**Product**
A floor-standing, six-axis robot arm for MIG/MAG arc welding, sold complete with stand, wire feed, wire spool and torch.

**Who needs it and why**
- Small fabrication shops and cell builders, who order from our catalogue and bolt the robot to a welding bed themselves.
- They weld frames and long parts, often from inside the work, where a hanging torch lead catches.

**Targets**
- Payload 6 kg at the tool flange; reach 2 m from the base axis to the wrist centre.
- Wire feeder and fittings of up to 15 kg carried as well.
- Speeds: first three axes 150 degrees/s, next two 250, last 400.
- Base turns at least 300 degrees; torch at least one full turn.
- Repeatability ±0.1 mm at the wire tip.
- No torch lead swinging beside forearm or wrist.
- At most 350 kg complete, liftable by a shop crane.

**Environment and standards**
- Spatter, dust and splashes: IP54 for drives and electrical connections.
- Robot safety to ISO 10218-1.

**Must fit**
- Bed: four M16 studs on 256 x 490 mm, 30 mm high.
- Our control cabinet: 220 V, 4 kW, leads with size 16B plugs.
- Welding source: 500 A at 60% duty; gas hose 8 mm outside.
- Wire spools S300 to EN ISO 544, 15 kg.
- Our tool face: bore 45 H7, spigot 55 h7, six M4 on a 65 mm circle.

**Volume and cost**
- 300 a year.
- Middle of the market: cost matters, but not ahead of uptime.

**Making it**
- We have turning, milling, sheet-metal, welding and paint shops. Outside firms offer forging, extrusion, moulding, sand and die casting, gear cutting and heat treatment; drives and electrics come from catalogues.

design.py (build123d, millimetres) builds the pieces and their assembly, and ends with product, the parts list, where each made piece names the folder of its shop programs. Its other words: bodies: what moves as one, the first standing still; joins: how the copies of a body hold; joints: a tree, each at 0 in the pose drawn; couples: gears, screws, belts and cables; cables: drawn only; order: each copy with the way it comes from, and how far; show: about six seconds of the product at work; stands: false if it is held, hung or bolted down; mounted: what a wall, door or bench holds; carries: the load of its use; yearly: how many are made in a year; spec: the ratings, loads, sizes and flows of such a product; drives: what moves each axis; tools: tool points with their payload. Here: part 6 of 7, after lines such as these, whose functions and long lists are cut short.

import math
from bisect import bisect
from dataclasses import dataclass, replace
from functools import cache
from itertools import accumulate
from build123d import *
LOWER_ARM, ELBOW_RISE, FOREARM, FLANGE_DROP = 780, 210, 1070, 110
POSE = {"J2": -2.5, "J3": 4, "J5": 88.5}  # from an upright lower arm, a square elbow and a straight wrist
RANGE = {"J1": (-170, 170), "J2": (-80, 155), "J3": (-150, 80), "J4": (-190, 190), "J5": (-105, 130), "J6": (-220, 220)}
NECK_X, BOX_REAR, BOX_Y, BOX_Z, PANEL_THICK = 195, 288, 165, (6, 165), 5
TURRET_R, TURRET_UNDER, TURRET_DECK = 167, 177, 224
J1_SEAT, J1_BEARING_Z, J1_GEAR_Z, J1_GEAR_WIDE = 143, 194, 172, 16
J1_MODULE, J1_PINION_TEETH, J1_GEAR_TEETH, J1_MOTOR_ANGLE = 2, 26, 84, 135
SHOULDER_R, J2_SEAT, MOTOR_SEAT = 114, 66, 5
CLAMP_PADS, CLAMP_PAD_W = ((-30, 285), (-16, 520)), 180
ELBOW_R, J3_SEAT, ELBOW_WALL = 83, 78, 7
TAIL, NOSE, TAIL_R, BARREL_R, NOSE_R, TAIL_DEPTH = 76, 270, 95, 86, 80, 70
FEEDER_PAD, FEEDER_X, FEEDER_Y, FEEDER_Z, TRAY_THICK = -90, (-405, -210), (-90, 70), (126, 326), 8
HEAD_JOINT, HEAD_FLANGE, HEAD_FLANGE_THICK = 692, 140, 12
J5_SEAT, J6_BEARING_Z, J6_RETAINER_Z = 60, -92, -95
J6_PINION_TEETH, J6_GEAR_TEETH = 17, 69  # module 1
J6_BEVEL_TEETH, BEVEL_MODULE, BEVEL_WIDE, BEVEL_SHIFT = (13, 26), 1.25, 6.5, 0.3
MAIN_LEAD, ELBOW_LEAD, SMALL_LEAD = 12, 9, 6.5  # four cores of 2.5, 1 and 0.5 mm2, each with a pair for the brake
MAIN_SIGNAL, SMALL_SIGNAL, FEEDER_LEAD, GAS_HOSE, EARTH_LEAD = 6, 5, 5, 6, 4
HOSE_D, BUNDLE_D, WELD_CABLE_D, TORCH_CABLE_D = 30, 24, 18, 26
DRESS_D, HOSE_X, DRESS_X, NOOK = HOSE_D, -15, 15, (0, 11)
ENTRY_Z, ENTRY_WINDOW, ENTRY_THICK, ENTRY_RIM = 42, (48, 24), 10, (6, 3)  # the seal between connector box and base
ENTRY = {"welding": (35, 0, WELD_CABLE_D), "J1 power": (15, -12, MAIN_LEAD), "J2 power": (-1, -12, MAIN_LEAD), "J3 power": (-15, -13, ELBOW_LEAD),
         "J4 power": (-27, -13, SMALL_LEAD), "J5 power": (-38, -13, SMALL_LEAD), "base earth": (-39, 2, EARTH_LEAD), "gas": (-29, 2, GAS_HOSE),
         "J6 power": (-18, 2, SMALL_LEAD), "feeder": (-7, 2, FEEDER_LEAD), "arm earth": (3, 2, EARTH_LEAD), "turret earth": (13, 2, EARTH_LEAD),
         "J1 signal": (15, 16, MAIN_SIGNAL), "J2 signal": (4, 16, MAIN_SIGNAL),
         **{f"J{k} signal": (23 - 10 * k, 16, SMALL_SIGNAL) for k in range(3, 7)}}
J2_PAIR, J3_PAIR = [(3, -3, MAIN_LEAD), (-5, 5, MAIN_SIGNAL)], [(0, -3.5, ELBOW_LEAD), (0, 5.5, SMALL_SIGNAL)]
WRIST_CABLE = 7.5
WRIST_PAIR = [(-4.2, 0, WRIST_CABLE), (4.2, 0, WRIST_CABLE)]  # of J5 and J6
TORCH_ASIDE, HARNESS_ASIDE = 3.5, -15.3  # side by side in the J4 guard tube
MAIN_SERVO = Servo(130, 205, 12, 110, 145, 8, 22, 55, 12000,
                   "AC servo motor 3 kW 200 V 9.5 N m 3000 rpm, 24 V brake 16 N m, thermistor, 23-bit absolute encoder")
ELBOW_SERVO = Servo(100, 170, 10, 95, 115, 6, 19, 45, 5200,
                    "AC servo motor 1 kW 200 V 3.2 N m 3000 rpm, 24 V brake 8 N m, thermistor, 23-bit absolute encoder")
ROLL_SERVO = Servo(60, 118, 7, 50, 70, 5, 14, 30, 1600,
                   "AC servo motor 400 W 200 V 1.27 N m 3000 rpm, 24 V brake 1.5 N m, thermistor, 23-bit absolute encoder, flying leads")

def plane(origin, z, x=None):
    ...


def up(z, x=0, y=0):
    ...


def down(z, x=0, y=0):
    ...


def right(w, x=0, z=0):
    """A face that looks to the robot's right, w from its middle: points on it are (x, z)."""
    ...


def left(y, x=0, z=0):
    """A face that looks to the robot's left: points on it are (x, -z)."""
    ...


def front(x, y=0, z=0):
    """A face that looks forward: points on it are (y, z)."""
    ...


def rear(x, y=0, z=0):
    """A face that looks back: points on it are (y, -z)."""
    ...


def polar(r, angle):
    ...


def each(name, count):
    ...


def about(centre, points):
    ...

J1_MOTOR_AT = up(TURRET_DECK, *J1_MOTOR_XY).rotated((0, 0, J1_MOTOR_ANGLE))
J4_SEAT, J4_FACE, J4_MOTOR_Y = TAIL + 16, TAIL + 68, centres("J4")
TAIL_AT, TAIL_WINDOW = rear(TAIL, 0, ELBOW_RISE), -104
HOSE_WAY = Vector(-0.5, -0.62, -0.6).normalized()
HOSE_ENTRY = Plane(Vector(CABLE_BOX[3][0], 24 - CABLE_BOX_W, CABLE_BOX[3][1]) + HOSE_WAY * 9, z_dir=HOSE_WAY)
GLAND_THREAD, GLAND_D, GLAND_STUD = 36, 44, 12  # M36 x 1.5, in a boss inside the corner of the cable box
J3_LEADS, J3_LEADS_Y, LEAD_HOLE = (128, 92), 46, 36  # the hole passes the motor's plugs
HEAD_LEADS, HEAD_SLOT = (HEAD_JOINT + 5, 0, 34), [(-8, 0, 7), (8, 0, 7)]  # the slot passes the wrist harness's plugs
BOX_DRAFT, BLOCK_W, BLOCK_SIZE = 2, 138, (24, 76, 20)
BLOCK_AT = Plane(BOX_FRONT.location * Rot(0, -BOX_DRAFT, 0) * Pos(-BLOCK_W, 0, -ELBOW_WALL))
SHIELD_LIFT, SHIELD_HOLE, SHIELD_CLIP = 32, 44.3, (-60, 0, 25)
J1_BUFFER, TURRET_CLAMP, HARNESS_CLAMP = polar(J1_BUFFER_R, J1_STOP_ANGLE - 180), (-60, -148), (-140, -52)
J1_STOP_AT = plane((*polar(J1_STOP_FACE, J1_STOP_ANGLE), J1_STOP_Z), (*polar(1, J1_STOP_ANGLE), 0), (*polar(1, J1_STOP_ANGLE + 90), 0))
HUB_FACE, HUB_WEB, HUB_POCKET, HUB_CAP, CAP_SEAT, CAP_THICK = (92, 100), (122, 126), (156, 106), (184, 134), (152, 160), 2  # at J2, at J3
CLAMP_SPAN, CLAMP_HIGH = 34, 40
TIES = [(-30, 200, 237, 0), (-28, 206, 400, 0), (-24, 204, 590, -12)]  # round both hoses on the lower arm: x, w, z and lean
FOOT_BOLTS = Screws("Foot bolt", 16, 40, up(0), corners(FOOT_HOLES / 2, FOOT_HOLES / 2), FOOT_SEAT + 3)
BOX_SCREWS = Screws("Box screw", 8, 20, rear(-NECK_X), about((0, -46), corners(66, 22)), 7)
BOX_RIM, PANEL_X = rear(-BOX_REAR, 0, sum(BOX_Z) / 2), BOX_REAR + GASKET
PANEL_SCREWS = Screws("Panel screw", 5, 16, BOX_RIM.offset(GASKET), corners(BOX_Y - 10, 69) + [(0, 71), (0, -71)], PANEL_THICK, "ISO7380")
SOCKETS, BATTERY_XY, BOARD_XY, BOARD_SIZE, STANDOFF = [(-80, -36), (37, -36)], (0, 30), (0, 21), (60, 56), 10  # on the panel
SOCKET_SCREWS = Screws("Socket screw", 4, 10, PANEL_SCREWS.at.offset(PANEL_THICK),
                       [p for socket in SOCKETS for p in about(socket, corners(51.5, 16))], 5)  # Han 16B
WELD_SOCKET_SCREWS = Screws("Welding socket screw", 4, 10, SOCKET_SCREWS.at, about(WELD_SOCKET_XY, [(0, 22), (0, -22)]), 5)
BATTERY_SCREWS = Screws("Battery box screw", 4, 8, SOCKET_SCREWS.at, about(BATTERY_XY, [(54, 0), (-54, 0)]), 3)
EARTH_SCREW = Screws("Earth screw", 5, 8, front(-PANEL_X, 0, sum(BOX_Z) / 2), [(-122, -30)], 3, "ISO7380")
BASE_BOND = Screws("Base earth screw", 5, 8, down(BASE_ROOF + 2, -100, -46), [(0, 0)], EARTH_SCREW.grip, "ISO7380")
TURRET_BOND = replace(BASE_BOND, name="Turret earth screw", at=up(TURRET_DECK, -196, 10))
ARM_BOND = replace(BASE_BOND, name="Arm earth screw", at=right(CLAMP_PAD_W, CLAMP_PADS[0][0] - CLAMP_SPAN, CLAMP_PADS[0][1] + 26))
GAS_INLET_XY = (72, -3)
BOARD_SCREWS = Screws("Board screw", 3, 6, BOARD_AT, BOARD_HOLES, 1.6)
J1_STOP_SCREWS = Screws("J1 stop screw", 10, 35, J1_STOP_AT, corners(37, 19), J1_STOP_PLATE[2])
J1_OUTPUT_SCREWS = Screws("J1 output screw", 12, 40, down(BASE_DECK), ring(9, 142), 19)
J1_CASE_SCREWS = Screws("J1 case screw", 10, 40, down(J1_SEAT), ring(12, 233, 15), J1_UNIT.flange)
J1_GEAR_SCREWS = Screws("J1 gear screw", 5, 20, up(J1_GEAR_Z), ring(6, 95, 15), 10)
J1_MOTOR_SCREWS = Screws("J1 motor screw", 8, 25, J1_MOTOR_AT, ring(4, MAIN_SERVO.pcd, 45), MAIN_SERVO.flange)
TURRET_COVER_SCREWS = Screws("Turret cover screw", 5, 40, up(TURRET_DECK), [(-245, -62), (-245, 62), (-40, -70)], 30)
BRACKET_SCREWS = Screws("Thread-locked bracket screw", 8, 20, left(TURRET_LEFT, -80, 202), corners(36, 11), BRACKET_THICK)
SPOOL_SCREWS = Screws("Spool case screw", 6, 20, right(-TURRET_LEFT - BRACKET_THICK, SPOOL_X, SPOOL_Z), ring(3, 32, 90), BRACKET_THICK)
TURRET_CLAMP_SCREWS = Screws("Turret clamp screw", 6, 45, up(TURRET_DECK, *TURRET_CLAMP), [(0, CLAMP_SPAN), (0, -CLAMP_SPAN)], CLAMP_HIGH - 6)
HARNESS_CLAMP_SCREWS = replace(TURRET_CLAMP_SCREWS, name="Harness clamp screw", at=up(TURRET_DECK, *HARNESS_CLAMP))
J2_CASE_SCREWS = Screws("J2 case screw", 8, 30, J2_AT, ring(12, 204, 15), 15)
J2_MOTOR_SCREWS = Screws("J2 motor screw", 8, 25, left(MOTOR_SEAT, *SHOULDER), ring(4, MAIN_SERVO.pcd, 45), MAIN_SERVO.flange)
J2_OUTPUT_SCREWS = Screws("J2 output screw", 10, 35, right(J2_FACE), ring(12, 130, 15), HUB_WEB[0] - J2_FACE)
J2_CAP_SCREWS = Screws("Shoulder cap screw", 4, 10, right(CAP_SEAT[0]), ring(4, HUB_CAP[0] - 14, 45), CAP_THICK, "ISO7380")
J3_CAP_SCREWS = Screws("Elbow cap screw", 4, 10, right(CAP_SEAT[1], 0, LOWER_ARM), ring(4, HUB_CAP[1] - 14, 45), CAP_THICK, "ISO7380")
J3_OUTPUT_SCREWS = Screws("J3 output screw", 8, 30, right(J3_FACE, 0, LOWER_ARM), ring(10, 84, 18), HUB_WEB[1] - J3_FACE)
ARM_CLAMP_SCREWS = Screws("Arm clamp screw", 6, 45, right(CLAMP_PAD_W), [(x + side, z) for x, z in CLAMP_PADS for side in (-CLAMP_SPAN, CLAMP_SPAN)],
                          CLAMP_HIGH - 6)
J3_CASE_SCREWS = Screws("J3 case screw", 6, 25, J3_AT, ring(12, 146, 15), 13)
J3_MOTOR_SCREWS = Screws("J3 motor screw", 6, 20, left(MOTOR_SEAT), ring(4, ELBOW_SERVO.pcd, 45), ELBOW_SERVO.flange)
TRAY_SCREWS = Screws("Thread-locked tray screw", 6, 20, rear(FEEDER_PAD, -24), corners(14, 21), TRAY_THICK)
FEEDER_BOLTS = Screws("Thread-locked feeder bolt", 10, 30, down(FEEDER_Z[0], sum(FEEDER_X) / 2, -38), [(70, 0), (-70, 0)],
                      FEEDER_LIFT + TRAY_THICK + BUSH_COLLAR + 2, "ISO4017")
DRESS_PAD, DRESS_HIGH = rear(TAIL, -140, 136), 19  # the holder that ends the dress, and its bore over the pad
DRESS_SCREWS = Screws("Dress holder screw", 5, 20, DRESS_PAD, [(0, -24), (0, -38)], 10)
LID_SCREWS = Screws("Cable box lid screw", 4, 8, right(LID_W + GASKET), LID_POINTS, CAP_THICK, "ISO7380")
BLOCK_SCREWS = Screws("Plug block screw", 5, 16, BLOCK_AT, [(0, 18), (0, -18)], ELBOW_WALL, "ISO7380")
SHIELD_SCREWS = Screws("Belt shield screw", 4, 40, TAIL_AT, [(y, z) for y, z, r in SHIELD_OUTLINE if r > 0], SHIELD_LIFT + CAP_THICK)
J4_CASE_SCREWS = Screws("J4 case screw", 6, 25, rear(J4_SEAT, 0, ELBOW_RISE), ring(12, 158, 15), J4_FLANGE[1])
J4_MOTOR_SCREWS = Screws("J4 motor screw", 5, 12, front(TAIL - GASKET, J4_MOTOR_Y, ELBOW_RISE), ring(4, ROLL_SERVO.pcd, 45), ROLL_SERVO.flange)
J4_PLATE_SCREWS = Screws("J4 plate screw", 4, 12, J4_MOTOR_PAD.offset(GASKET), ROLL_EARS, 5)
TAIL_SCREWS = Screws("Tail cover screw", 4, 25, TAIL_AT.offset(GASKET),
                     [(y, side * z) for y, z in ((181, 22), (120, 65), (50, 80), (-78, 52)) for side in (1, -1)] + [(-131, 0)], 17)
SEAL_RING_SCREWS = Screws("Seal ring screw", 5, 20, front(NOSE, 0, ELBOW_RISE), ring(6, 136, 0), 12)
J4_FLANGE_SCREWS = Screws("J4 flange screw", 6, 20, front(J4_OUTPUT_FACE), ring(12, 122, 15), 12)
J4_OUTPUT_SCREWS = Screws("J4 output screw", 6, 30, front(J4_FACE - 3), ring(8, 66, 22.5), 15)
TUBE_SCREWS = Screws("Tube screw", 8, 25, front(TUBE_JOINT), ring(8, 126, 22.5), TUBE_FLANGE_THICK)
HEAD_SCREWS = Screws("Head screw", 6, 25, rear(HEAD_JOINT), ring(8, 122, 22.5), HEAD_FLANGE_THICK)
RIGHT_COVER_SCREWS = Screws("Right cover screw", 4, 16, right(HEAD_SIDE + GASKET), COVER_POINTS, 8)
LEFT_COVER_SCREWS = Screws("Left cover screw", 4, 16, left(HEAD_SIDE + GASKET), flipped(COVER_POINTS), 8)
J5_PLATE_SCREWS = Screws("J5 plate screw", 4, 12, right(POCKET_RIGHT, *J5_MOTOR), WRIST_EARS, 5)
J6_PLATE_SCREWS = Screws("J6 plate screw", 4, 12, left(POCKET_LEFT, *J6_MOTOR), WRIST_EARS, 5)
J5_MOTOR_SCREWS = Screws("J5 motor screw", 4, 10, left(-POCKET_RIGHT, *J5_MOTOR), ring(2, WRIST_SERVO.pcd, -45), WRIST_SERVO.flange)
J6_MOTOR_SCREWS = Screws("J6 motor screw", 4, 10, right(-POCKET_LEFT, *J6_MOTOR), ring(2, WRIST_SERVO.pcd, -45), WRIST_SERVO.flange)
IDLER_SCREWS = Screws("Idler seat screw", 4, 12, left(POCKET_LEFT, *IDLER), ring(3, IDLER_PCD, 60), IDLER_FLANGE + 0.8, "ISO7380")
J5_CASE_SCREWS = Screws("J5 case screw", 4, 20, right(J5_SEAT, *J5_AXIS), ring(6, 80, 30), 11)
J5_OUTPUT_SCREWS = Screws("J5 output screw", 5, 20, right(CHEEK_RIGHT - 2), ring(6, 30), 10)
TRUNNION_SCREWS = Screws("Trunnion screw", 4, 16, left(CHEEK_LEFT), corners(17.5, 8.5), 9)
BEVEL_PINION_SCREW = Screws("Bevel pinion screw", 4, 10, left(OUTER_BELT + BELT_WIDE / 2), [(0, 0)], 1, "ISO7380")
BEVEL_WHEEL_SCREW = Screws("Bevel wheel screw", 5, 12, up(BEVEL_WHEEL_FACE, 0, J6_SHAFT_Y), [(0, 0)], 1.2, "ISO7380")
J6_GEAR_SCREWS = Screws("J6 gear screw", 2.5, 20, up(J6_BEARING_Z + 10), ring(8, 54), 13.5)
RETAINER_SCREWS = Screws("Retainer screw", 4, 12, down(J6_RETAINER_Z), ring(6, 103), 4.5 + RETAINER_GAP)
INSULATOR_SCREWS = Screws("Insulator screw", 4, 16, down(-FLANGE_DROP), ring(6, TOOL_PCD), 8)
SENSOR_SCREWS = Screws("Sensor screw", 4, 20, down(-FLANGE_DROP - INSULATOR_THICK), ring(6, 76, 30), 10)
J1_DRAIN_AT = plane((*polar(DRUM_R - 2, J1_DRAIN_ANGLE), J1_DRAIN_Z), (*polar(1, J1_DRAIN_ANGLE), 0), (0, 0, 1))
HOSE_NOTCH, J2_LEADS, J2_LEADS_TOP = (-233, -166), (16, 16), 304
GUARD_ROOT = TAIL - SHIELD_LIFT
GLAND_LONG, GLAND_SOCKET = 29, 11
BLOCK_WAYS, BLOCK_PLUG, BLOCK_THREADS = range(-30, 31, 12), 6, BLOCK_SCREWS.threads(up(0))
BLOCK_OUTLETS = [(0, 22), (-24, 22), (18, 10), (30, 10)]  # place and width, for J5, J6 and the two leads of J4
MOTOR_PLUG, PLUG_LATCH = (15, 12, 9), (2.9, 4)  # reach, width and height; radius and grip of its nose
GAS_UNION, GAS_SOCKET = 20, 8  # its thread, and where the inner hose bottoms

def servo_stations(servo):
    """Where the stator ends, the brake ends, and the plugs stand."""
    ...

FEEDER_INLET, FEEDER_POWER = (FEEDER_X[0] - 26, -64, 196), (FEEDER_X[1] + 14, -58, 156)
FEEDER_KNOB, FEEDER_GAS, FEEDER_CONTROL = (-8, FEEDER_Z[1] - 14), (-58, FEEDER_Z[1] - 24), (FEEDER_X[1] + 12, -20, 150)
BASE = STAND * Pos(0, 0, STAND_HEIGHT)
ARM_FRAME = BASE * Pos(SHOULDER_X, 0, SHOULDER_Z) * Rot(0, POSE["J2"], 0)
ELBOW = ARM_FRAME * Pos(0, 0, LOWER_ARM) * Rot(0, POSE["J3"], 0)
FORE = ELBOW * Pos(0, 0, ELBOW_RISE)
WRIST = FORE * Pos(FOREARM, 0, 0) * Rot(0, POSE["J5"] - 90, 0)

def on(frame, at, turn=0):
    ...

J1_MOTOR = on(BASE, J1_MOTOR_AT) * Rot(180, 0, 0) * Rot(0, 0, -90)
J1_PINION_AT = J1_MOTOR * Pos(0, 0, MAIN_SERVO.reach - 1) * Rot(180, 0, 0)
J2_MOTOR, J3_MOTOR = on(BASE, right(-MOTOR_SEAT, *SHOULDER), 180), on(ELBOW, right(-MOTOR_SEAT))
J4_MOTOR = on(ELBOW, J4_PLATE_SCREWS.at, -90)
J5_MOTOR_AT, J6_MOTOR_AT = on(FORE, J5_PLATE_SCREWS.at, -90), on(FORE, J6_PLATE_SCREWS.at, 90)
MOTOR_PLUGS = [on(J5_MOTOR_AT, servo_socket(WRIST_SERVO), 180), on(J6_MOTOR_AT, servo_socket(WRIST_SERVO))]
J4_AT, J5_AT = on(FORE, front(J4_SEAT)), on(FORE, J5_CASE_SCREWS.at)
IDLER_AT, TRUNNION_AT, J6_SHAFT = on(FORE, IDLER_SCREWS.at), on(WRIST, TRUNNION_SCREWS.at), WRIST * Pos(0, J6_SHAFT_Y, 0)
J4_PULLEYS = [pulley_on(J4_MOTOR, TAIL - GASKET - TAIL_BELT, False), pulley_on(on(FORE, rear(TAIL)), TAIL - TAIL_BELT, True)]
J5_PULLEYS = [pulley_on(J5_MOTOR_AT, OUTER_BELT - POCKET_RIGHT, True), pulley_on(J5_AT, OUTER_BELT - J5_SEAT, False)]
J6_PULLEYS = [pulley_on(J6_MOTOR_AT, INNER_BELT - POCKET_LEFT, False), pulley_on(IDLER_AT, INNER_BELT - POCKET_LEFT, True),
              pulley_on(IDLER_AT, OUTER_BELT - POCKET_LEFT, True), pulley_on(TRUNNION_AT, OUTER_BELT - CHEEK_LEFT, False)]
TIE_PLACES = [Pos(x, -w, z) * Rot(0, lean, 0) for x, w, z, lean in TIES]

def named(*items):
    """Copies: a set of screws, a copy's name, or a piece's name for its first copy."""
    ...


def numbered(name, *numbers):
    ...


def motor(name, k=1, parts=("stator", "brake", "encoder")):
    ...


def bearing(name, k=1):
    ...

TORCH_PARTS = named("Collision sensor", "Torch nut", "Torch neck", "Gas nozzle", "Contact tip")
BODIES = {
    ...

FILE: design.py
    "J6 idler": named("Idler shaft", "Idler clip", "Pulley 36", "Pulley 16-2", *numbered("Pulley set screw", 6, 7), *numbered("Pulley key", 5, 6),
                      *each("Bearing 608 inner", 2)),
    "J6 rotor": named("Wrist motor rotor-2", "Pulley 16-1", "Pulley set screw-5", "Pulley key-4"),
    "flange": named("Hollow flange", "J6 bearing inner", "J6 ring gear", J6_GEAR_SCREWS, "Tool pin", "Insulating flange", "Sensor pin",
                    INSULATOR_SCREWS, SENSOR_SCREWS, *TORCH_PARTS),
}


def spot(frame, point=(0, 0, 0)):
    return [round(v, 3) for v in (frame * Pos(*point)).position]


def heading(frame, way=(0, 0, 1)):
    return [round(v, 6) for v in (frame * Pos(*way)).position - frame.position]

def hinge(name, parent, child, place):
    """A hinge about the z axis of a place; the six axes have the controller's range."""
    travel = {"range": [end - POSE.get(name, 0) for end in RANGE[name]]} if name in RANGE else {}
    return {"name": name, "type": "hinge", "on": parent, "moves": child, "at": spot(place), "axis": heading(place), **travel}


JOINTS = [
    hinge("J1", "base", "turret", on(BASE, up(J1_SEAT))), hinge("J2", "turret", "lower arm", on(ARM_FRAME, left(-J2_SEAT))),
    hinge("J3", "lower arm", "elbow", on(ELBOW, left(-J3_SEAT))),
    hinge("J4", "elbow", "forearm", J4_AT), hinge("J5", "forearm", "wrist", on(WRIST, left(0))),
    hinge("J6", "wrist", "flange", on(WRIST, down(J6_BEARING_Z))),
    hinge("J1 input", "turret", "J1 input", on(BASE, up(J1_GEAR_Z))), hinge("J1 rotor", "turret", "J1 rotor", on(BASE, J1_MOTOR_AT)),
    hinge("J2 rotor", "turret", "J2 rotor", on(ARM_FRAME, left(MOTOR_SEAT))), hinge("J3 rotor", "elbow", "J3 rotor", on(ELBOW, left(MOTOR_SEAT))),
    hinge("J4 input", "elbow", "J4 input", J4_AT), hinge("J4 rotor", "elbow", "J4 rotor", on(ELBOW, J4_MOTOR_SCREWS.at)),
    hinge("J5 input", "forearm", "J5 input", on(WRIST, left(-J5_SEAT))), hinge("J5 rotor", "forearm", "J5 rotor", on(FORE, J5_MOTOR_SCREWS.at)),
    hinge("J6 pinion", "wrist", "J6 pinion", on(J6_SHAFT, down(-40))), hinge("J6 input", "wrist", "J6 input", TRUNNION_AT),
    hinge("J6 idler", "forearm", "J6 idler", IDLER_AT), hinge("J6 rotor", "forearm", "J6 rotor", J6_MOTOR_AT),
]


def couple(follows, drive, between, **how):
    return {"follows": follows, "drive": drive, "between": named(*between), **how}


COUPLES = [
    couple("J1 input", "J1", ("J1 reducer input", "J1 reducer carrier"), ratio=-36.75, unit=True),
    couple("J1 rotor", "J1 input", ("J1 pinion", "J1 centre gear"), ratio=-J1_GEAR_TEETH / J1_PINION_TEETH),
    couple("J2 rotor", "J2", ("J2 input gear", "J2 reducer output"), ratio=141, unit=True),
    couple("J3 rotor", "J3", ("J3 input gear", "J3 reducer output"), ratio=-126, unit=True),
    couple("J4 input", "J4", ("J4 wave generator", "J4 flexspline"), ratio=-50, unit=True),
    couple("J4 rotor", "J4 input", ("J4 motor pulley", "J4 hollow pulley"), belt="J4 belt-1"),
    couple("J5 input", "J5", ("J5 wave generator", "J5 flexspline"), ratio=-100, unit=True),
    couple("J5 rotor", "J5 input", ("Pulley 24-1", "Pulley 24-2"), belt="J5 belt-1"),
    couple("J6 pinion", "J6", ("J6 pinion shaft", "J6 ring gear"), ratio=-J6_GEAR_TEETH / J6_PINION_TEETH),
    couple("J6 input", "J6 pinion", ("Bevel pinion", "Bevel wheel"), ratio=-J6_BEVEL_TEETH[1] / J6_BEVEL_TEETH[0]),
    couple("J6 idler", "J6 input", ("Pulley 16-2", "Pulley 48"), belt="J6 second belt-1"),
    couple("J6 rotor", "J6 idler", ("Pulley 16-1", "Pulley 36"), belt="J6 first belt-1"),
]


def drive(joint, name, k, rated, peak, speed, **more):
    return {"joint": joint, "by": motor(name, k, ("stator", "rotor")), "rated": rated, "peak": peak, "speed": speed, "brake": True, **more}


DRIVES = [drive("J1", "Main motor", 1, 900, 2200, 172), drive("J2", "Main motor", 2, 1000, 2500, 169), drive("J3", "Elbow motor", 1, 330, 950, 200),
          drive("J4", "Roll motor", 1, 75, 210, 294), drive("J5", "Wrist motor", 1, 24, 57, 294),
          drive("J6", "Wrist motor", 2, 14, 40, 483, **{"with": "J5"})]

PRESSED = [("J1 guard tube", "Base"), ("J1 liner-2", "Turret"), ("J1 stop pin", "J1 stop plate"),
           ("J1 seal", "Turret"), ("J4 seal", "Seal ring"), ("J6 seal", "Bearing retainer"), ("J6 top seal", "Wrist body"),
           ("End cap", "Wrist body"), ("Gear bearing inner", "J1 centre gear"), ("Support bearing inner", "Trunnion"),
           ("Bearing track", "Forearm stub"), ("Tool pin", "Hollow flange"), ("Sensor pin", "Insulating flange"),
           ("Forearm dowel-1", "Forearm stub"), ("Forearm dowel-2", "Forearm head"), ("Entry seal", "Connector box"), ("Lead sleeve", "Turret cover"),
           ("Elbow sleeve", "Elbow housing"), ("Tail sleeve", "Elbow housing"), ("Head sleeve", "Forearm head"), ("Zero plug", "Forearm head"),
           ("Head plug", "Forearm head"), ("Column plug", "Turret"), ("Turret stop", "Turret"),
           *[(copy, "Lower arm") for copy in each("Arm plug", 2) + each("Arm stop", 4)],
           *[(dowel, "Stand top") for dowel in each("Foot dowel", 2)],
           *[(standoff, "Connector panel") for standoff in each("Standoff", 4)],
           *[(outer, "J5 input cover") for outer in each("Bearing 698 outer", 2)], *[(outer, "Idler seat") for outer in each("Bearing 608 outer", 2)],
           *[(outer, "Eccentric sleeve") for outer in each("Bearing 7000 outer", 2)],
           *[(copy, "Trunnion") for copy in ("J6 input seal", *each("Bearing 71900 outer", 2))]]
SNAPPED = [("J1 liner-1", "J1 guard tube"), ("J4 guard tube", "Belt shield"), ("Lead clip", "Belt shield"),
           *zip(each("Wrist motor plug", 2), each("Wrist motor stator", 2))]
WELDED = [(f"Stand rib-{k + 1}", plate) for k in range(4) for plate in ("Stand top", f"Stand foot-{k // 2 + 1}")]
JOINS = [[*named(*pair), how] for how, pairs in (("press", PRESSED), ("snap", SNAPPED), ("weld", WELDED)) for pair in pairs]

# ---------------------------------------------------------------- order of assembly
ABOVE, BELOW, AHEAD, BEHIND, LEFT, RIGHT = (0, 0, 1), (0, 0, -1), (1, 0, 0), (-1, 0, 0), (0, 1, 0), (0, -1, 0)


def put(frame, way, travel, *items):
    return {"put": [copy for item in items for copy in ([item] if isinstance(item, str) and item[0] == "@" else named(item))],
            "from": heading(frame, way), "travel": travel}


def put_along(frame, moves, *items):
    return {"put": named(*items), "path": [heading(frame, move) for move in moves]}


def screw_in(frame, screws, travel=0):
    return put(frame, tuple(screws.at.z_dir), travel or screws.length + 10, screws)


def group(name, first, *steps):
    return {"group": name, "steps": [{"put": named(*first)}, *steps]}


def pulley_steps(place, shaft, pulley, k):
    key = f"Pulley key-{k - 1}" if k > 1 else "Motor pulley key"
    return [put(place, AHEAD, 6, key), put(shaft, ABOVE, 40, pulley), put(place, AHEAD, 45, f"Pulley set screw-{k}")]


def belt_step(name):
    """An endless belt is laid over its pulleys while their plate is slack"""
    return {"put": [f"{name} belt-1"], "in_place": "wound"}


def o_ring_step(copy):
    """An O-ring is stretched over its pilot"""
    return {"put": named(copy), "in_place": "opened"}


def whole(name, k=1):
    return [*motor(name, k), f"{name} rotor-{k}"]


ORDER = [
    {"put": each("Stand foot", 2)}, put(BASE, ABOVE, 60, *each("Stand rib", 4)), put(BASE, ABOVE, 60, "Stand top"),
    put(BASE, ABOVE, 80, *numbered("Washer M16", 1, 2, 3, 4)), put(BASE, ABOVE, 90, *each("Anchor stud", 4)),
    put(BASE, ABOVE, 80, *each("Anchor nut", 4)), put(BASE, ABOVE, 40, *each("Foot dowel", 2)),

    group("J1 reducer", ("J1 reducer carrier", "J1 reducer case", "J1 reducer input"), o_ring_step("J1 O-ring"),
          put(BASE, ABOVE, 40, "J1 centre gear"), screw_in(BASE, J1_GEAR_SCREWS, 50), put(BASE, ABOVE, 20, *bearing("Gear bearing"))),
    group("turret", ("Turret",), put(BASE, LEFT, 60, "Column plug"), put(BASE, BELOW, 90, "J1 seal"), put(BASE, BELOW, 90, "@J1 reducer"),
          screw_in(BASE, J1_CASE_SCREWS, 80), put(BASE, BELOW, 80, "Turret stop")),
    group("J1 stop", ("J1 stop plate",), put(BASE, tuple(J1_STOP_AT.z_dir), 70, "J1 stop pin")),
    group("pedestal", ("Base",), put(BASE, BELOW, 240, "J1 guard tube"), put(BASE, tuple(J1_DRAIN_AT.z_dir), 30, "Drain plug"),
          put(BASE, BELOW, 90, "Earth lug-2"), screw_in(BASE, BASE_BOND, 90), put(BASE, ABOVE, 140, "J1 face O-ring"),
          put(BASE, ABOVE, 140, "@turret"), screw_in(BASE, J1_OUTPUT_SCREWS, 130), put(BASE, BELOW, 100, "J1 liner-1"),
          put(BASE, ABOVE, 30, "J1 liner-2"), put(BASE, tuple(J1_STOP_AT.z_dir), 60, "@J1 stop"), screw_in(BASE, J1_STOP_SCREWS)),
    # The harness is drawn through the guard tube and laid in its loop while the base is open below; its ends hang out behind and above
    put(BASE, ABOVE, 60, "@pedestal"),
    *[put_along(BASE, [(0, 0, 50), (0, math.copysign(120, y), 0)], copy) for k, (x, y) in enumerate(FOOT_BOLTS.points)
      for copy in (f"Washer M16-{k + 5}", FOOT_BOLTS.copies[k])],
    # The slit seal is laid round the leads and the box slid over them; on their loops they are then wired to the open panel
    group("box", ("Connector box",), put(BASE, AHEAD, 20, "Entry seal")), put(BASE, BEHIND, 120, "@box"), screw_in(BASE, BOX_SCREWS, 120),
    group("panel", ("Connector panel",), put(BASE, BEHIND, 20, *each("Standoff", 4)),
          put(BASE, BEHIND, 60, "Power socket", "Encoder socket", "Welding socket", "Gas inlet", "Battery box"),
          screw_in(BASE, SOCKET_SCREWS, 40), screw_in(BASE, WELD_SOCKET_SCREWS, 40), screw_in(BASE, BATTERY_SCREWS, 40),
          put(BASE, AHEAD, 30, "Gas inlet nut", "Earth lug"), screw_in(BASE, EARTH_SCREW),
          put(BASE, AHEAD, 20, "Battery board"), screw_in(BASE, BOARD_SCREWS)),
    put(BASE, BEHIND, 20, "Panel gasket"), put(BASE, BEHIND, 60, "@panel"), screw_in(BASE, PANEL_SCREWS),
    group("J1 motor", whole("Main motor", 1), put(J1_MOTOR, ABOVE, 70, "Main motor O-ring-1"), put(J1_MOTOR, AHEAD, 20, "Key-1"),
          put(J1_MOTOR, ABOVE, 50, "J1 pinion"), put(J1_PINION_AT, AHEAD, 20, "Pinion set screw")),
    put(BASE, ABOVE, 80, "@J1 motor"), screw_in(BASE, J1_MOTOR_SCREWS, 230), put(BASE, ABOVE, 30, *numbered("Grease plug", 1, 2)),
    put(BASE, LEFT, 120, *numbered("Grease plug", 3, 4)), put(BASE, RIGHT, 30, "Grease plug-9"),

    group("J2 reducer", ("J2 reducer case", "J2 reducer output", "J2 input gear"), o_ring_step("J2 O-ring")),
    put(BASE, RIGHT, 140, "@J2 reducer"), screw_in(BASE, J2_CASE_SCREWS, 60),
    group("J2 motor", whole("Main motor", 2), put(J2_MOTOR, ABOVE, 70, "Main motor O-ring-2"), put(J2_MOTOR, AHEAD, 20, "Key-2")),
    put(BASE, LEFT, 180, "@J2 motor"), screw_in(BASE, J2_MOTOR_SCREWS, 230), put(BASE, RIGHT, 100, "Input gear screw-1"),
    group("lower arm", ("Lower arm",), put(ARM_FRAME, LEFT, 40, *each("Arm stop", 4), *each("Arm plug", 2), "J2 face O-ring", "J3 face O-ring")),
    put(BASE, RIGHT, 90, "@lower arm"), screw_in(ARM_FRAME, J2_OUTPUT_SCREWS, 90), put(BASE, RIGHT, 60, "Grease plug-7"),
    put(BASE, RIGHT, 20, "Shoulder cap"), screw_in(ARM_FRAME, J2_CAP_SCREWS),

    group("J3 reducer", ("J3 reducer case", "J3 reducer output", "J3 input gear"), o_ring_step("J3 O-ring")),
    group("J3 motor", whole("Elbow motor"), put(J3_MOTOR, ABOVE, 60, "Elbow motor O-ring"), put(J3_MOTOR, AHEAD, 20, "Key-3")),
    group("J4 reducer", ("J4 circular spline", "J4 flexspline", "J4 wave generator"), put(FORE, AHEAD, 20, "J4 output flange"),
          screw_in(FORE, J4_FLANGE_SCREWS)),
    # The J4 motor goes in with its own short leads ahead of it; their plugs are drawn on to the block in the cable box
    group("J4 motor", whole("Roll motor"), put(J4_MOTOR, ABOVE, 40, "Roll motor plate"), screw_in(ELBOW, J4_MOTOR_SCREWS, 130),
          *pulley_steps(J4_PULLEYS[0], J4_MOTOR, "J4 motor pulley", 1)),
    group("seal ring", ("Seal ring",), put(ELBOW, BEHIND, 20, "J4 seal")),
    group("elbow", ("Elbow housing",), put(ELBOW, RIGHT, 190, "@J3 reducer"), screw_in(ELBOW, J3_CASE_SCREWS, 60),
          put(ELBOW, LEFT, 40, *numbered("Grease plug", 5, 6)),
          put(ELBOW, LEFT, 90, "@J3 motor"), screw_in(ELBOW, J3_MOTOR_SCREWS, 190), put(ELBOW, RIGHT, 110, "Input gear screw-2"),
          put(ELBOW, BEHIND, 100, "@J4 reducer"), screw_in(ELBOW, J4_CASE_SCREWS, 70),
          *pulley_steps(J4_PULLEYS[1], on(FORE, rear(TAIL)), "J4 hollow pulley", 2), put(ELBOW, BEHIND, 40, "Roll plate gasket"),
          put(ELBOW, BEHIND, 140, "@J4 motor"), screw_in(ELBOW, J4_PLATE_SCREWS, 40), belt_step("J4"),
          put(ELBOW, AHEAD, 30, *bearing("Nose bearing")), put(ELBOW, AHEAD, 20, "@seal ring"), screw_in(ELBOW, SEAL_RING_SCREWS),
          put(ELBOW, tuple(HOSE_WAY), 30, "Hose gland"), put(ELBOW, LEFT, 30, "Elbow sleeve"), put(ELBOW, BEHIND, 30, "Tail sleeve"),
          put_along(ELBOW, [(-45, 0, -6), (0, -80, 0)], "Plug block"), screw_in(ELBOW, BLOCK_SCREWS)),
    put(BASE, LEFT, 90, "@elbow"), screw_in(ARM_FRAME, J3_OUTPUT_SCREWS, 90), put(BASE, RIGHT, 60, "Grease plug-8"),
    put(BASE, RIGHT, 20, "Elbow cap"), screw_in(ARM_FRAME, J3_CAP_SCREWS),
    group("stub", ("Forearm stub",), put(FORE, BEHIND, 170, "Bearing track"), put(FORE, AHEAD, 20, "Forearm dowel-1")),
    put(FORE, AHEAD, 170, "@stub"), screw_in(FORE, J4_OUTPUT_SCREWS, 320), put(FORE, AHEAD, 20, "Forearm tube"),
    put_along(FORE, [(35, 0, 0), (0, 0, 90)], *TUBE_SCREWS.copies[:4]), put_along(FORE, [(35, 0, 0), (0, 0, -90)], *TUBE_SCREWS.copies[4:]),

    group("retainer", ("Bearing retainer",), put(WRIST, BELOW, 20, "J6 seal"), put(WRIST, ABOVE, 20, "Retainer O-ring")),
    group("flange", ("Hollow flange",), put(WRIST, BELOW, 20, "Tool pin"), put(WRIST, ABOVE, 40, "@retainer"),
          put(WRIST, ABOVE, 20, *bearing("J6 bearing")), put(WRIST, ABOVE, 20, "J6 ring gear"), screw_in(WRIST, J6_GEAR_SCREWS, 40)),
    group("J6 pinion", ("Eccentric sleeve",), put(WRIST, BELOW, 20, *bearing("Bearing 7000", 1)), put(WRIST, BELOW, 70, "J6 pinion shaft"),
          put(WRIST, ABOVE, 60, "Inner spacer", "Outer spacer"), put(WRIST, ABOVE, 30, *bearing("Bearing 7000", 2)),
          put(WRIST, ABOVE, 20, "Mesh shim-1"), put(WRIST, ABOVE, 20, "Bevel wheel"), put(WRIST, ABOVE, 20, "Wide washer"),
          screw_in(WRIST, BEVEL_WHEEL_SCREW)),
    group("wrist", ("Wrist body",), put(WRIST, BELOW, 60, "J6 top seal"), put(WRIST, BELOW, 60, "@flange"), screw_in(WRIST, RETAINER_SCREWS),
          put(WRIST, ABOVE, 140, "@J6 pinion"), put(WRIST, BEHIND, 50, *each("Sleeve set screw", 2), "Wrist grease plug-2"),
          put(WRIST, AHEAD, 30, "Wrist grease plug-1"), put(WRIST, ABOVE, 20, "End cap")),
    # The seal track goes onto the shank with retaining compound, which also closes that way to the grease
    group("trunnion", ("Trunnion",), put(WRIST, RIGHT, 20, "J6 input seal"), put(WRIST, RIGHT, 20, *bearing("Bearing 71900", 1)),
          put(WRIST, LEFT, 20, "Seal track"), put(WRIST, LEFT, 20, *bearing("Bearing 71900", 2)), put(WRIST, RIGHT, 20, "Mesh shim-2"),
          put(WRIST, RIGHT, 40, "Bevel pinion"), put(WRIST, RIGHT, 40, *bearing("Support bearing")), put(WRIST, RIGHT, 20, "Trunnion O-ring")),
    group("J5 input cover", ("J5 input cover",), put(FORE, LEFT, 20, *bearing("Bearing 698", 2)), put(FORE, LEFT, 20, *bearing("Bearing 698", 1)),
          put(FORE, LEFT, 20, "J5 O-ring")),
    group("idler", ("Idler seat",), put(FORE, RIGHT, 20, *bearing("Bearing 608", 1)), put(FORE, LEFT, 20, *bearing("Bearing 608", 2)),
          put(FORE, LEFT, 40, "Idler shaft"),
          put(IDLER_AT, BEHIND, 15, "Idler clip"), *pulley_steps(J6_PULLEYS[1], IDLER_AT, "Pulley 36", 6),
          *pulley_steps(J6_PULLEYS[2], IDLER_AT, "Pulley 16-2", 7)),
    group("J5 motor", whole("Wrist motor", 1), put(J5_MOTOR_AT, ABOVE, 30, "Wrist motor plate-1"), screw_in(FORE, J5_MOTOR_SCREWS, 110),
          *pulley_steps(J5_PULLEYS[0], J5_MOTOR_AT, "Pulley 24-1", 3)),
    group("J6 motor", whole("Wrist motor", 2), put(J6_MOTOR_AT, ABOVE, 30, "Wrist motor plate-2"), screw_in(FORE, J6_MOTOR_SCREWS, 110),
          *pulley_steps(J6_PULLEYS[0], J6_MOTOR_AT, "Pulley 16-1", 5)),
    group("head", ("Forearm head",), put(FORE, BEHIND, 20, "Forearm dowel-2"), put(FORE, LEFT, 20, "Zero plug"), put(FORE, AHEAD, 150, "@wrist"),
          put(FORE, RIGHT, 60, "J5 circular spline", "J5 flexspline"), screw_in(WRIST, J5_OUTPUT_SCREWS, 60),
          put(FORE, RIGHT, 40, "J5 wave generator"), put(FORE, RIGHT, 40, "@J5 input cover"), screw_in(FORE, J5_CASE_SCREWS),
          *pulley_steps(J5_PULLEYS[1], J5_AT, "Pulley 24-2", 4),
          put(FORE, RIGHT, 130, "@J5 motor"), screw_in(FORE, J5_PLATE_SCREWS, 40), belt_step("J5"),
          put(FORE, LEFT, 50, "@trunnion"), screw_in(WRIST, TRUNNION_SCREWS), put(WRIST, AHEAD, 6, "Pulley key-7"),
          put(WRIST, LEFT, 30, "Pulley 48"), put(WRIST, LEFT, 20, "Pulley washer"), screw_in(WRIST, BEVEL_PINION_SCREW),
          put(FORE, LEFT, 60, "@idler"), put(FORE, LEFT, 50, *each("Washer M4", 3)), screw_in(FORE, IDLER_SCREWS, 50),
          put(FORE, LEFT, 130, "@J6 motor"), screw_in(FORE, J6_PLATE_SCREWS, 40), belt_step("J6 first"), belt_step("J6 second"),
          put(FORE, BEHIND, 30, "Head sleeve")),
    put(FORE, AHEAD, 30, "@head"),
    put_along(FORE, [(-35, 0, 0), (0, 0, -90)], *HEAD_SCREWS.copies[:4]), put_along(FORE, [(-35, 0, 0), (0, 0, 90)], *HEAD_SCREWS.copies[4:]),

    # The harness is laid up the arm and plugged on, and the wrist harness drawn in from the cable box, before clamps and covers go on;
    # the slit sleeves are laid round them; they have no step of their own
    put(ELBOW, RIGHT, 20, "Lid gasket"), put(ELBOW, RIGHT, 20, "Cable box lid"), screw_in(ELBOW, LID_SCREWS),
    group("shield", ("Belt shield",), put(ELBOW, BEHIND, 20, "Lead clip"), put(ELBOW, AHEAD, 20, "J4 guard tube")),
    put(ELBOW, BEHIND, 40, *each("Shield spacer", 4)), put(ELBOW, BEHIND, 140, "@shield"), screw_in(ELBOW, SHIELD_SCREWS),
    *[put_along(FORE, [(0, 0, -30), (40, 0, 0), (0, 0, -90)], copy) for copy in (*each("Wrist motor plug", 2), "Head plug")],
    put(BASE, ABOVE, 30, "Harness clamp", "Earth lug-3"), screw_in(BASE, HARNESS_CLAMP_SCREWS), screw_in(BASE, TURRET_BOND),
    put(BASE, RIGHT, 30, "Earth lug-4"), screw_in(ARM_FRAME, ARM_BOND),
    put(FORE, RIGHT, 30, "Side gasket-1"), put(FORE, RIGHT, 30, "Right cover"), screw_in(FORE, RIGHT_COVER_SCREWS),
    put(FORE, LEFT, 30, "Side gasket-2"), put(FORE, LEFT, 30, "Left cover"), screw_in(FORE, LEFT_COVER_SCREWS),
    put(ELBOW, BEHIND, 50, "Tail gasket"), put(ELBOW, BEHIND, 50, "Tail cover"), screw_in(ELBOW, TAIL_SCREWS, 80), put(ELBOW, BEHIND, 20, "Grommet"),
    put_along(BASE, [(0, 0, 46), (0, -260, 0)], "Turret cover"), screw_in(BASE, TURRET_COVER_SCREWS, 110), put(BASE, ABOVE, 30, "Lead sleeve-1"),
    put(BASE, ABOVE, 30, "Hose clamp-1"), screw_in(BASE, TURRET_CLAMP_SCREWS),
    put(BASE, RIGHT, 30, *numbered("Hose clamp", 2, 3)), screw_in(ARM_FRAME, ARM_CLAMP_SCREWS),
    {"put": each("Cable tie", len(TIES)), "in_place": "tied"}, put(ELBOW, BEHIND, 30, "Dress holder"), screw_in(ELBOW, DRESS_SCREWS),
    put(ELBOW, BEHIND, 30, "Feeder tray"), screw_in(ELBOW, TRAY_SCREWS), put(ELBOW, ABOVE, 30, "Feeder plate"),
    put(ELBOW, ABOVE, 30, "Wire feeder", "Feeder knob", "Gas coupling"), put(ELBOW, BELOW, 20, *each("Insulating bush", 2)),
    put(ELBOW, BELOW, 20, *each("Washer M10", 2)), screw_in(ELBOW, FEEDER_BOLTS),
    group("spool", ("Spool case",), put(BASE, LEFT, 120, "Wire spool"), put(BASE, LEFT, 70, "Spool lid"), put(BASE, LEFT, 80, "Spool band"),
          put(BASE, RIGHT, 20, "Spool bracket"), screw_in(BASE, SPOOL_SCREWS)),
    put(BASE, LEFT, 60, "@spool"), screw_in(BASE, BRACKET_SCREWS),
    put(WRIST, BELOW, 20, "Insulating flange"), screw_in(WRIST, INSULATOR_SCREWS), put(WRIST, BELOW, 20, "Sensor pin"),
    put(WRIST, BELOW, 20, *TORCH_PARTS),
    screw_in(WRIST, SENSOR_SCREWS, 90),
]

# ---------------------------------------------------------------- cables
FRAMES = {"base": BASE, "turret": BASE, "lower arm": ARM_FRAME, "elbow": ELBOW, "forearm": FORE, "wrist": WRIST, "flange": WRIST}


def way(body, *points):
    """Points of a cable's way on a link: (x, y, z), or (x, y, z, direction) where that is given."""
    return [(body, Vector(spot(FRAMES[body], p[:3])), Vector(heading(FRAMES[body], p[3])).normalized() if len(p) > 3 else None) for p in points]


def eased(stations):
    """Where no direction is given, the cable follows the circle through a point and its neighbours."""
    out = []
    for k, (body, point, direction) in enumerate(stations):
        if direction is None:
            before, after = point - stations[k - 1][1], stations[k + 1][1] - point
            direction = (before * after.length ** 2 + after * before.length ** 2).normalized()
        out.append((body, point, direction))
    return out


def beside(stations, r, angle):
    """The way of one cable in a bundle: it keeps its place round the bundle's middle."""
    out, side, last = [], Vector(heading(BASE, (0, *polar(1, angle)))), Vector(heading(BASE, AHEAD))
    for body, point, direction in eased(stations):
        side, last = side - (last + direction) * (side.dot(direction) / (1 + last.dot(direction))), direction
        out.append((body, point + side * r, direction))
    return out


def cable(d, finish, *legs):
    stations = eased([station for leg in legs for station in leg])
    return {"d": d, "finish": finish,
            "through": [[body, [round(v, 2) for v in point], [round(v, 4) for v in direction]] for body, point, direction in stations]}


def plug(body, place, servo, k, side, arriving):
    """The end of a lead at a motor's power plug (k = 0) or encoder plug (k = 1); side and arriving are seen from the motor."""
    out, half = (15, (13, 10)[k]) if servo.side >= 100 else (0, 4)
    point = Vector(servo.side / 2 + out, 0, servo_stations(servo)[2 + k]) + Vector(side) * half
    return [(body, Vector(spot(place, tuple(point))), Vector(heading(place, arriving)).normalized())]


def at_place(body, place, point, direction):
    """A point of a cable's way, as a piece at that place sees it."""
    return [(body, Vector(spot(place, point)), Vector(heading(place, direction)).normalized())]


def bend(body, at, r, start, end, rise=0):
    """An arc round the origin of a face, from one angle to another; it may rise from the face, and is level at both ends."""
    steps, turn, stations = math.ceil(abs(end - start) / 45), math.radians(end - start) * r, []
    for k in range(steps + 1):
        angle, (cos, sin) = start + (end - start) * k / steps, polar(rise / 2, 180 * k / steps)
        stations += at_place(body, on(FRAMES[body], at), (*polar(r, angle), rise / 2 - cos), (*polar(turn, angle + 90), math.pi * sin))
    return stations


def into_seal(name, side, r):
    """The last bend in the connector box, from its left (side 1) or right."""
    y, z, _ = ENTRY[name]
    return bend("base", up(ENTRY_Z + z, SEAL_BACK, y + side * r), r, 180, 180 + side * 90)


def service_loop(name):
    """From a socket out to the side of the box, down and back to the seal: the panel can be drawn off and turned over with all its leads on."""
    (y, top, first, last), low = LOOPS[name], ENTRY_Z + ENTRY[name][1]
    side, x = math.copysign(1, y), SOCKET_BACK + first
    return (bend("base", up(top, SOCKET_BACK, y), first, -side * 90, 0)[:-1]
            + bend("base", front(x, y, (top + low) / 2), (top - low) / 2, 90, 90 - side * 180, SEAL_BACK - last - x)
            + into_seal(name, side, last))


def lead(name, finish, *legs, source=None):
    """A cable that leaves the connector box by its hole in the entry seal."""
    y, z, d = ENTRY[name]
    return cable(d, finish, source or service_loop(name), way("base", (-160, y, ENTRY_Z + z, AHEAD)), *legs)


def up_the_tube(x, y):
    return beside(TRUNK, math.hypot(x, y), math.degrees(math.atan2(y, x)) - 135)


def over_the_rim(x, y, r, angle):
    """Up the guard tube, and out of its bell mouth toward that side."""
    at = plane((*about((x, y), [polar(r, angle)])[0], TRUNK_TOP), (*polar(1, angle + 90), 0), (*polar(-1, angle), 0))
    return up_the_tube(x, y) + bend("turret", at, r, 0, 90)[1:]


def through_turret_clamps(x):
    """Under the cover, round behind and out through its notch, and forward again: the two clamps, and the turn between them."""
    (x0, y0), (x1, y1), z = HARNESS_CLAMP, TURRET_CLAMP, TURRET_DECK + CLAMP_HIGH / 2
    *turn, out = bend("turret", up(z, x0 - 14, (y0 + y1) / 2), (y0 - y1) / 2 + x, 90, 270)
    return way("turret", (x0 + 14, y0 + x, z, BEHIND)) + turn, [out] + way("turret", *[(x1 + end, y1 - x, z, AHEAD) for end in (-14, 14)])


def up_the_arm(x):
    """Straight through the ties and clamps of the lower arm."""
    ties = [[station for z in (-4, 4) for station in at_place("lower arm", ARM_FRAME * place, (x, 0, z), ABOVE)] for place in TIE_PLACES]
    clamps = [way("lower arm", *[(pad[0] + x, -CLAMP_PAD_W - CLAMP_HIGH / 2, pad[1] + z, ABOVE) for z in (-14, 14)]) for pad in CLAMP_PADS]
    return ties[0] + clamps[0] + ties[1] + clamps[1] + ties[2]


def block_in(k):
    return at_place("elbow", on(ELBOW, BLOCK_AT), (0, BLOCK_WAYS[k], -BLOCK_SIZE[2] - BLOCK_PLUG), ABOVE)


def block_out(k):
    return at_place("elbow", on(ELBOW, BLOCK_AT), (BLOCK_SIZE[0] / 2 + BLOCK_PLUG, BLOCK_OUTLETS[k][0], -BLOCK_SIZE[2] / 2), AHEAD)


def wrist_cable(k, *legs):
    """From the plug block round behind the belt shield, through the J4 guard tube beside the torch cable, slack along the forearm, and to a motor."""
    row, r = WRIST_PAIR[k][0], 3.3 * WRIST_CABLE
    z, clip_x = ELBOW_RISE - row, GUARD_ROOT - CAP_THICK - SHIELD_CLIP[2]
    round_tube = [(x, *polar(out, angle + 1.9 * row)) for x, out, angle in ((290, 27, 200), (390, 30, 235), (500, 30, 180), (600, 30, 115))]
    return cable(WRIST_CABLE, "orange plastic", block_out(k), way("elbow", (180, -76, z - 3 * row, BEHIND), (TAIL + 24, TAIL_WINDOW, z, BEHIND)),
                 bend("elbow", up(z, clip_x + 40, TAIL_WINDOW + 40), 40, 270, 180), bend("elbow", up(z, clip_x + r, HARNESS_ASIDE - r), r, 180, 90),
                 way("elbow", (J4_FACE + 20, HARNESS_ASIDE, z, AHEAD)),
                 way("forearm", *round_tube, *[(HEAD_JOINT + x, row, HEAD_LEADS[2], AHEAD) for x in (-6, 16)]), *legs,
                 at_place("forearm", MOTOR_PLUGS[k], (MOTOR_PLUG[0], 0, MOTOR_PLUG[2] / 2), BEHIND))

def j2_lead(k):
    x, y, _ = about(J2_LEADS, J2_PAIR)[k]
    return way("turret", (x, y, J2_LEADS_TOP - 14, ABOVE), (x, y, J2_LEADS_TOP + 4, ABOVE))


def j3_lead(k):
    x, z = J3_LEADS[0], J3_LEADS[1] - J3_PAIR[k][1]
    return way("elbow", (140, -100, z + 62), (144, -48, z + 38), (x, 26, z, LEFT), (x, J3_LEADS_Y + 2, z, LEFT))


def j4_lead(x):
    return way("elbow", (x + 24, -58, 252), (x + 4, 0, 274), (x, 56, 258))


def from_panel(xy, x):
    return way("base", (PANEL_BACK + x, xy[0], sum(BOX_Z) / 2 - xy[1], AHEAD))


def in_nook(hose, dress):
    """Between the two hoses, on the side of what they are clamped to."""
    return [(body, a + (b - a) * ((NOOK[0] - HOSE_X) / (DRESS_X - HOSE_X)) + along.cross(b - a).normalized() * NOOK[1], along)
            for (body, a, along), (_, b, _) in zip(eased(hose), eased(dress))]


PANEL_BACK, SEAL_BACK = -PANEL_X - PANEL_THICK, -NECK_X - ENTRY_THICK
SOCKET_BACK, BOARD_PLUGS, POWER, SIGNAL, EARTH = PANEL_BACK + 18, PANEL_BACK + STANDOFF + 9, "black rubber", "grey plastic", "green plastic"
# Each service loop: where it turns down, its height at the socket, and the radii of its first and last bend
LOOPS = {"J1 power": (-98, 131, 37, 58), "J2 power": (-98, 131, 50, 45), "J3 power": (-88, 119, 28, 34), "J4 power": (-88, 119, 36, 26),
         "J5 power": (-88, 119, 43, 20), "turret earth": (-85, 109, 14, 50), "arm earth": (-85, 109, 19, 44), "feeder": (-85, 109, 24, 38),
         "J6 power": (-85, 109, 31, 31), "base earth": (-85, 109, 38, 14),
         **{f"J{k} signal": (72, 122, 55 - 6.5 * k, 13 + 6.5 * k) for k in range(1, 7)}}
# Under the base's floor the harness lies loose in a loop, so that over 1 m of it shares the twist of J1
LOOP_Z, LOOP_R, LOOP_TURN, LOOP_RISE, TRUNK_TOP = 28, 118, 49, 49, TURRET_DECK - 20
TRUNK = (way("base", (-72, 66, LOOP_Z, (1, 1, 0))) + bend("base", up(LOOP_Z), LOOP_R, 70, -90)[:-1]
         + bend("base", up(LOOP_Z, 0, LOOP_TURN - LOOP_R), LOOP_TURN, -90, -225)[:-1]
         + bend("base", plane((*polar(LOOP_RISE, -135), LOOP_Z + LOOP_RISE), (1, -1, 0), (1, 1, 0)), LOOP_RISE, -90, 0)
         + way("turret", (0, 0, TRUNK_TOP, ABOVE)))
(UNDER_COVER, ON_DECK), (WELD_UNDER_COVER, DRESS_ON_DECK) = through_turret_clamps(HOSE_X), through_turret_clamps(DRESS_X)
HOSE_RUN = (ON_DECK + way("turret", (72, -169, 257), (170, -195, 314), (213, -197, 400)) + way("lower arm", (37, -199, 37), (-23, -200, 140))
            + up_the_arm(HOSE_X) + way("lower arm", (-62, -226, 700)) + way("elbow", (-32, -232, -2), (32, -224, 58))
            + at_place("elbow", on(ELBOW, HOSE_ENTRY), (0, 0, GLAND_LONG), BELOW))
# The dress crosses J3 in a free loop outside the hose, clear of the lower arm's plane, between the top tie and its holder on the elbow
DRESS_RUN = (DRESS_ON_DECK + way("turret", (80, -202, 246), (192, -204, 293), (243, -197, 396)) + way("lower arm", (67, -199, 48), (7, -200, 148))
             + up_the_arm(DRESS_X) + way("lower arm", (-32, -236, 695)) + way("elbow", (-24, -268, 5), (18, -248, 96))
             + [station for y in (-12, 14) for station in at_place("elbow", on(ELBOW, DRESS_PAD), (y, 0, DRESS_HIGH), AHEAD)])
IN_DRESS = {name: beside(DRESS_RUN, r, angle) for name, r, angle in (("welding", 3, 180), ("gas", 9, 0), ("feeder", 9.5, 38))}
BUNDLE = (over_the_rim(0, -14.5, 44, 208) + UNDER_COVER + HOSE_RUN
          + at_place("elbow", on(ELBOW, HOSE_ENTRY), (0, 0, -GLAND_STUD), BELOW))
# The J3 power lead lies in the middle of the bundle, and the others round it; the last three leave it before the hose begins
LAY = ["J3 signal", "J4 signal", "J4 power", "J5 signal", "J5 power", "J6 signal", "J6 power", "arm earth", "gas", "feeder"]
WIDTHS, BARE = [ENTRY[name][2] for name in LAY], len(TRUNK) + 4
STRAND = {name: beside(BUNDLE, (BUNDLE_D - SMALL_LEAD) / 2, 360 * (end - d / 2) / sum(WIDTHS)) for name, d, end in zip(LAY, WIDTHS, accumulate(WIDTHS))}
# Where the torch cable stands out of the forearm, a sleeve keeps the spatter off it
SPATTER_SLEEVE = 36
TORCH_ARCH = (way("forearm", (885, 0, 32, (0.574, 0, 0.819))) + bend("forearm", right(0, FOREARM - 80, 46), 80, 145, 10)
              + way("wrist", (0, 0, -20, BELOW)))
TO_BLOCK = ["J6 signal", "J6 power", "J5 power", "J5 signal", "J4 power", "J4 signal"]
LUG_END, U_TURN = (17, 0, 3.5), HARNESS_CLAMP[0] - 14 - (HARNESS_CLAMP[1] - TURRET_CLAMP[1]) / 2

# Rails, all from cabinet and welder through the three sockets of the base:
#   motors: 200 V three-phase from one servo amplifier each, which trips on overload; J1 and J2 17 A, 45 A peak on 2.5 mm2 and paired pins;
#     J3 6 A, 18 A peak on 1 mm2; J4 2.8 A, 8.4 A peak and J5, J6 1 A, 3 A peak on 0.5 mm2, by way of the plug block in the elbow;
#     from there to J5 and J6, power, brake and encoder share one torsion cable each, with a plug at the motor
#   brakes: 24 V, 0.8 A at most each, from a brake output of each amplifier, on two more cores of each motor lead; they share a return pin
#   encoders: 5 V, 0.1 A each and RS-485 to its amplifier, in a shielded lead;
#     3.6 V, 0.5 mA in all from the battery box through the battery board keeps their count
#   feeder: 24 V, 4 A from the welder, with the gas valve and the torch's collision switch, in the feeder lead;
#     the switch goes to the cabinet's stop input
#   welding current: 500 A at 60% duty from the welding socket through J1 to the feeder, in one cable of 95 mm2, and in the torch cable
#     to the contact tip; feeder and torch are insulated from the arm
#   earth: from the power socket to panel, base, turret and lower arm, in 4 mm2 each; a core in each motor lead earths the other links
# Shielding gas runs from the inlet on the panel through the blue hose to the feeder's valve, and in the torch cable to the nozzle;
#   hoses are drawn as cables, and the passages of feeder and torch are left out
# The stop buttons on cabinet and pendant open the drives' contactors on two channels, and the brakes fall.
CABLES = [
    lead("J1 power", POWER, up_the_tube(-17, 3), way("turret", (-17, 3, 222, ABOVE), (-50, -11, 277)),
         plug("turret", J1_MOTOR, MAIN_SERVO, 0, (0, -0.8, 0.6), (0, 0.8, -0.6))),
    lead("J1 signal", SIGNAL, up_the_tube(-12, 19),
         way("turret", (-12, 19, 240, ABOVE), (-44, 2, 286), (-92, -20, 288), (-130, 0, 292), (-156, 30, 326), (-152, 42, 372)),
         plug("turret", J1_MOTOR, MAIN_SERVO, 1, LEFT, (0, -0.7, -0.7))),
    lead("J2 power", POWER, up_the_tube(17, 3), j2_lead(0), way("turret", (33, 36, 360)), plug("turret", J2_MOTOR, MAIN_SERVO, 0, LEFT, RIGHT)),
    lead("J2 signal", SIGNAL, up_the_tube(12, 19), j2_lead(1), way("turret", (34, 74, 366), (68, 150, 396)),
         plug("turret", J2_MOTOR, MAIN_SERVO, 1, LEFT, RIGHT)),
    lead("J3 power", POWER, BUNDLE, j3_lead(0), way("elbow", (108, 94, 74)), plug("elbow", J3_MOTOR, ELBOW_SERVO, 0, LEFT, RIGHT)),
    lead("J3 signal", SIGNAL, STRAND["J3 signal"], j3_lead(1), way("elbow", (112, 120, 64)), plug("elbow", J3_MOTOR, ELBOW_SERVO, 1, LEFT, RIGHT)),
    *[lead(name, SIGNAL if "signal" in name else POWER, STRAND[name], block_in(k)) for k, name in enumerate(TO_BLOCK)],
    cable(SMALL_LEAD, POWER, block_out(2), j4_lead(150), plug("elbow", J4_MOTOR, ROLL_SERVO, 0, AHEAD, (-0.3, 1, 0))),
    cable(SMALL_SIGNAL, SIGNAL, block_out(3), j4_lead(180), plug("elbow", J4_MOTOR, ROLL_SERVO, 1, AHEAD, (-0.3, 1, 0))),
    wrist_cable(0, way("forearm", (750, -9, 33))), wrist_cable(1),
    lead("feeder", POWER, STRAND["feeder"][:BARE], way("turret", (U_TURN - 2, -104, 251, RIGHT)), IN_DRESS["feeder"],
         way("elbow", (30, -84, 141), (-40, -56, 140), (*FEEDER_CONTROL, BEHIND))),
    lead("gas", "blue plastic", STRAND["gas"][:BARE], way("turret", (U_TURN - 2, -104, 244, RIGHT)), IN_DRESS["gas"],
         way("elbow", (20, -92, 142), (-60, -86, 160), (-160, -66, 200), (FEEDER_X[1] + 18, FEEDER_GAS[0], FEEDER_GAS[1] - 48, ABOVE)),
         source=from_panel(GAS_INLET_XY, GAS_SOCKET) + way("base", (-270, 72, 88.5, AHEAD), (-244, 46, 88, RIGHT))
         + bend("base", front(-236, -56, 66), 22, 90, 270, 8) + into_seal("gas", -1, 23)),
    cable(HOSE_D, POWER, HOSE_RUN, at_place("elbow", on(ELBOW, HOSE_ENTRY), (0, 0, GLAND_SOCKET), BELOW)),
    lead("welding", POWER, over_the_rim(0, 10, 56, 208), WELD_UNDER_COVER, IN_DRESS["welding"],
         way("elbow", (40, -81, 134, (-1, 1, -0.2)), (-6, -62, 129, BEHIND), (*FEEDER_POWER, BEHIND)),
         source=bend("base", front(SEAL_BACK - 56, 91, 90), 56, 39, -90)[:-1] + bend("base", up(34, SEAL_BACK, 91), 56, 180, 270, ENTRY_Z - 34)),
    cable(DRESS_D, POWER, DRESS_RUN),
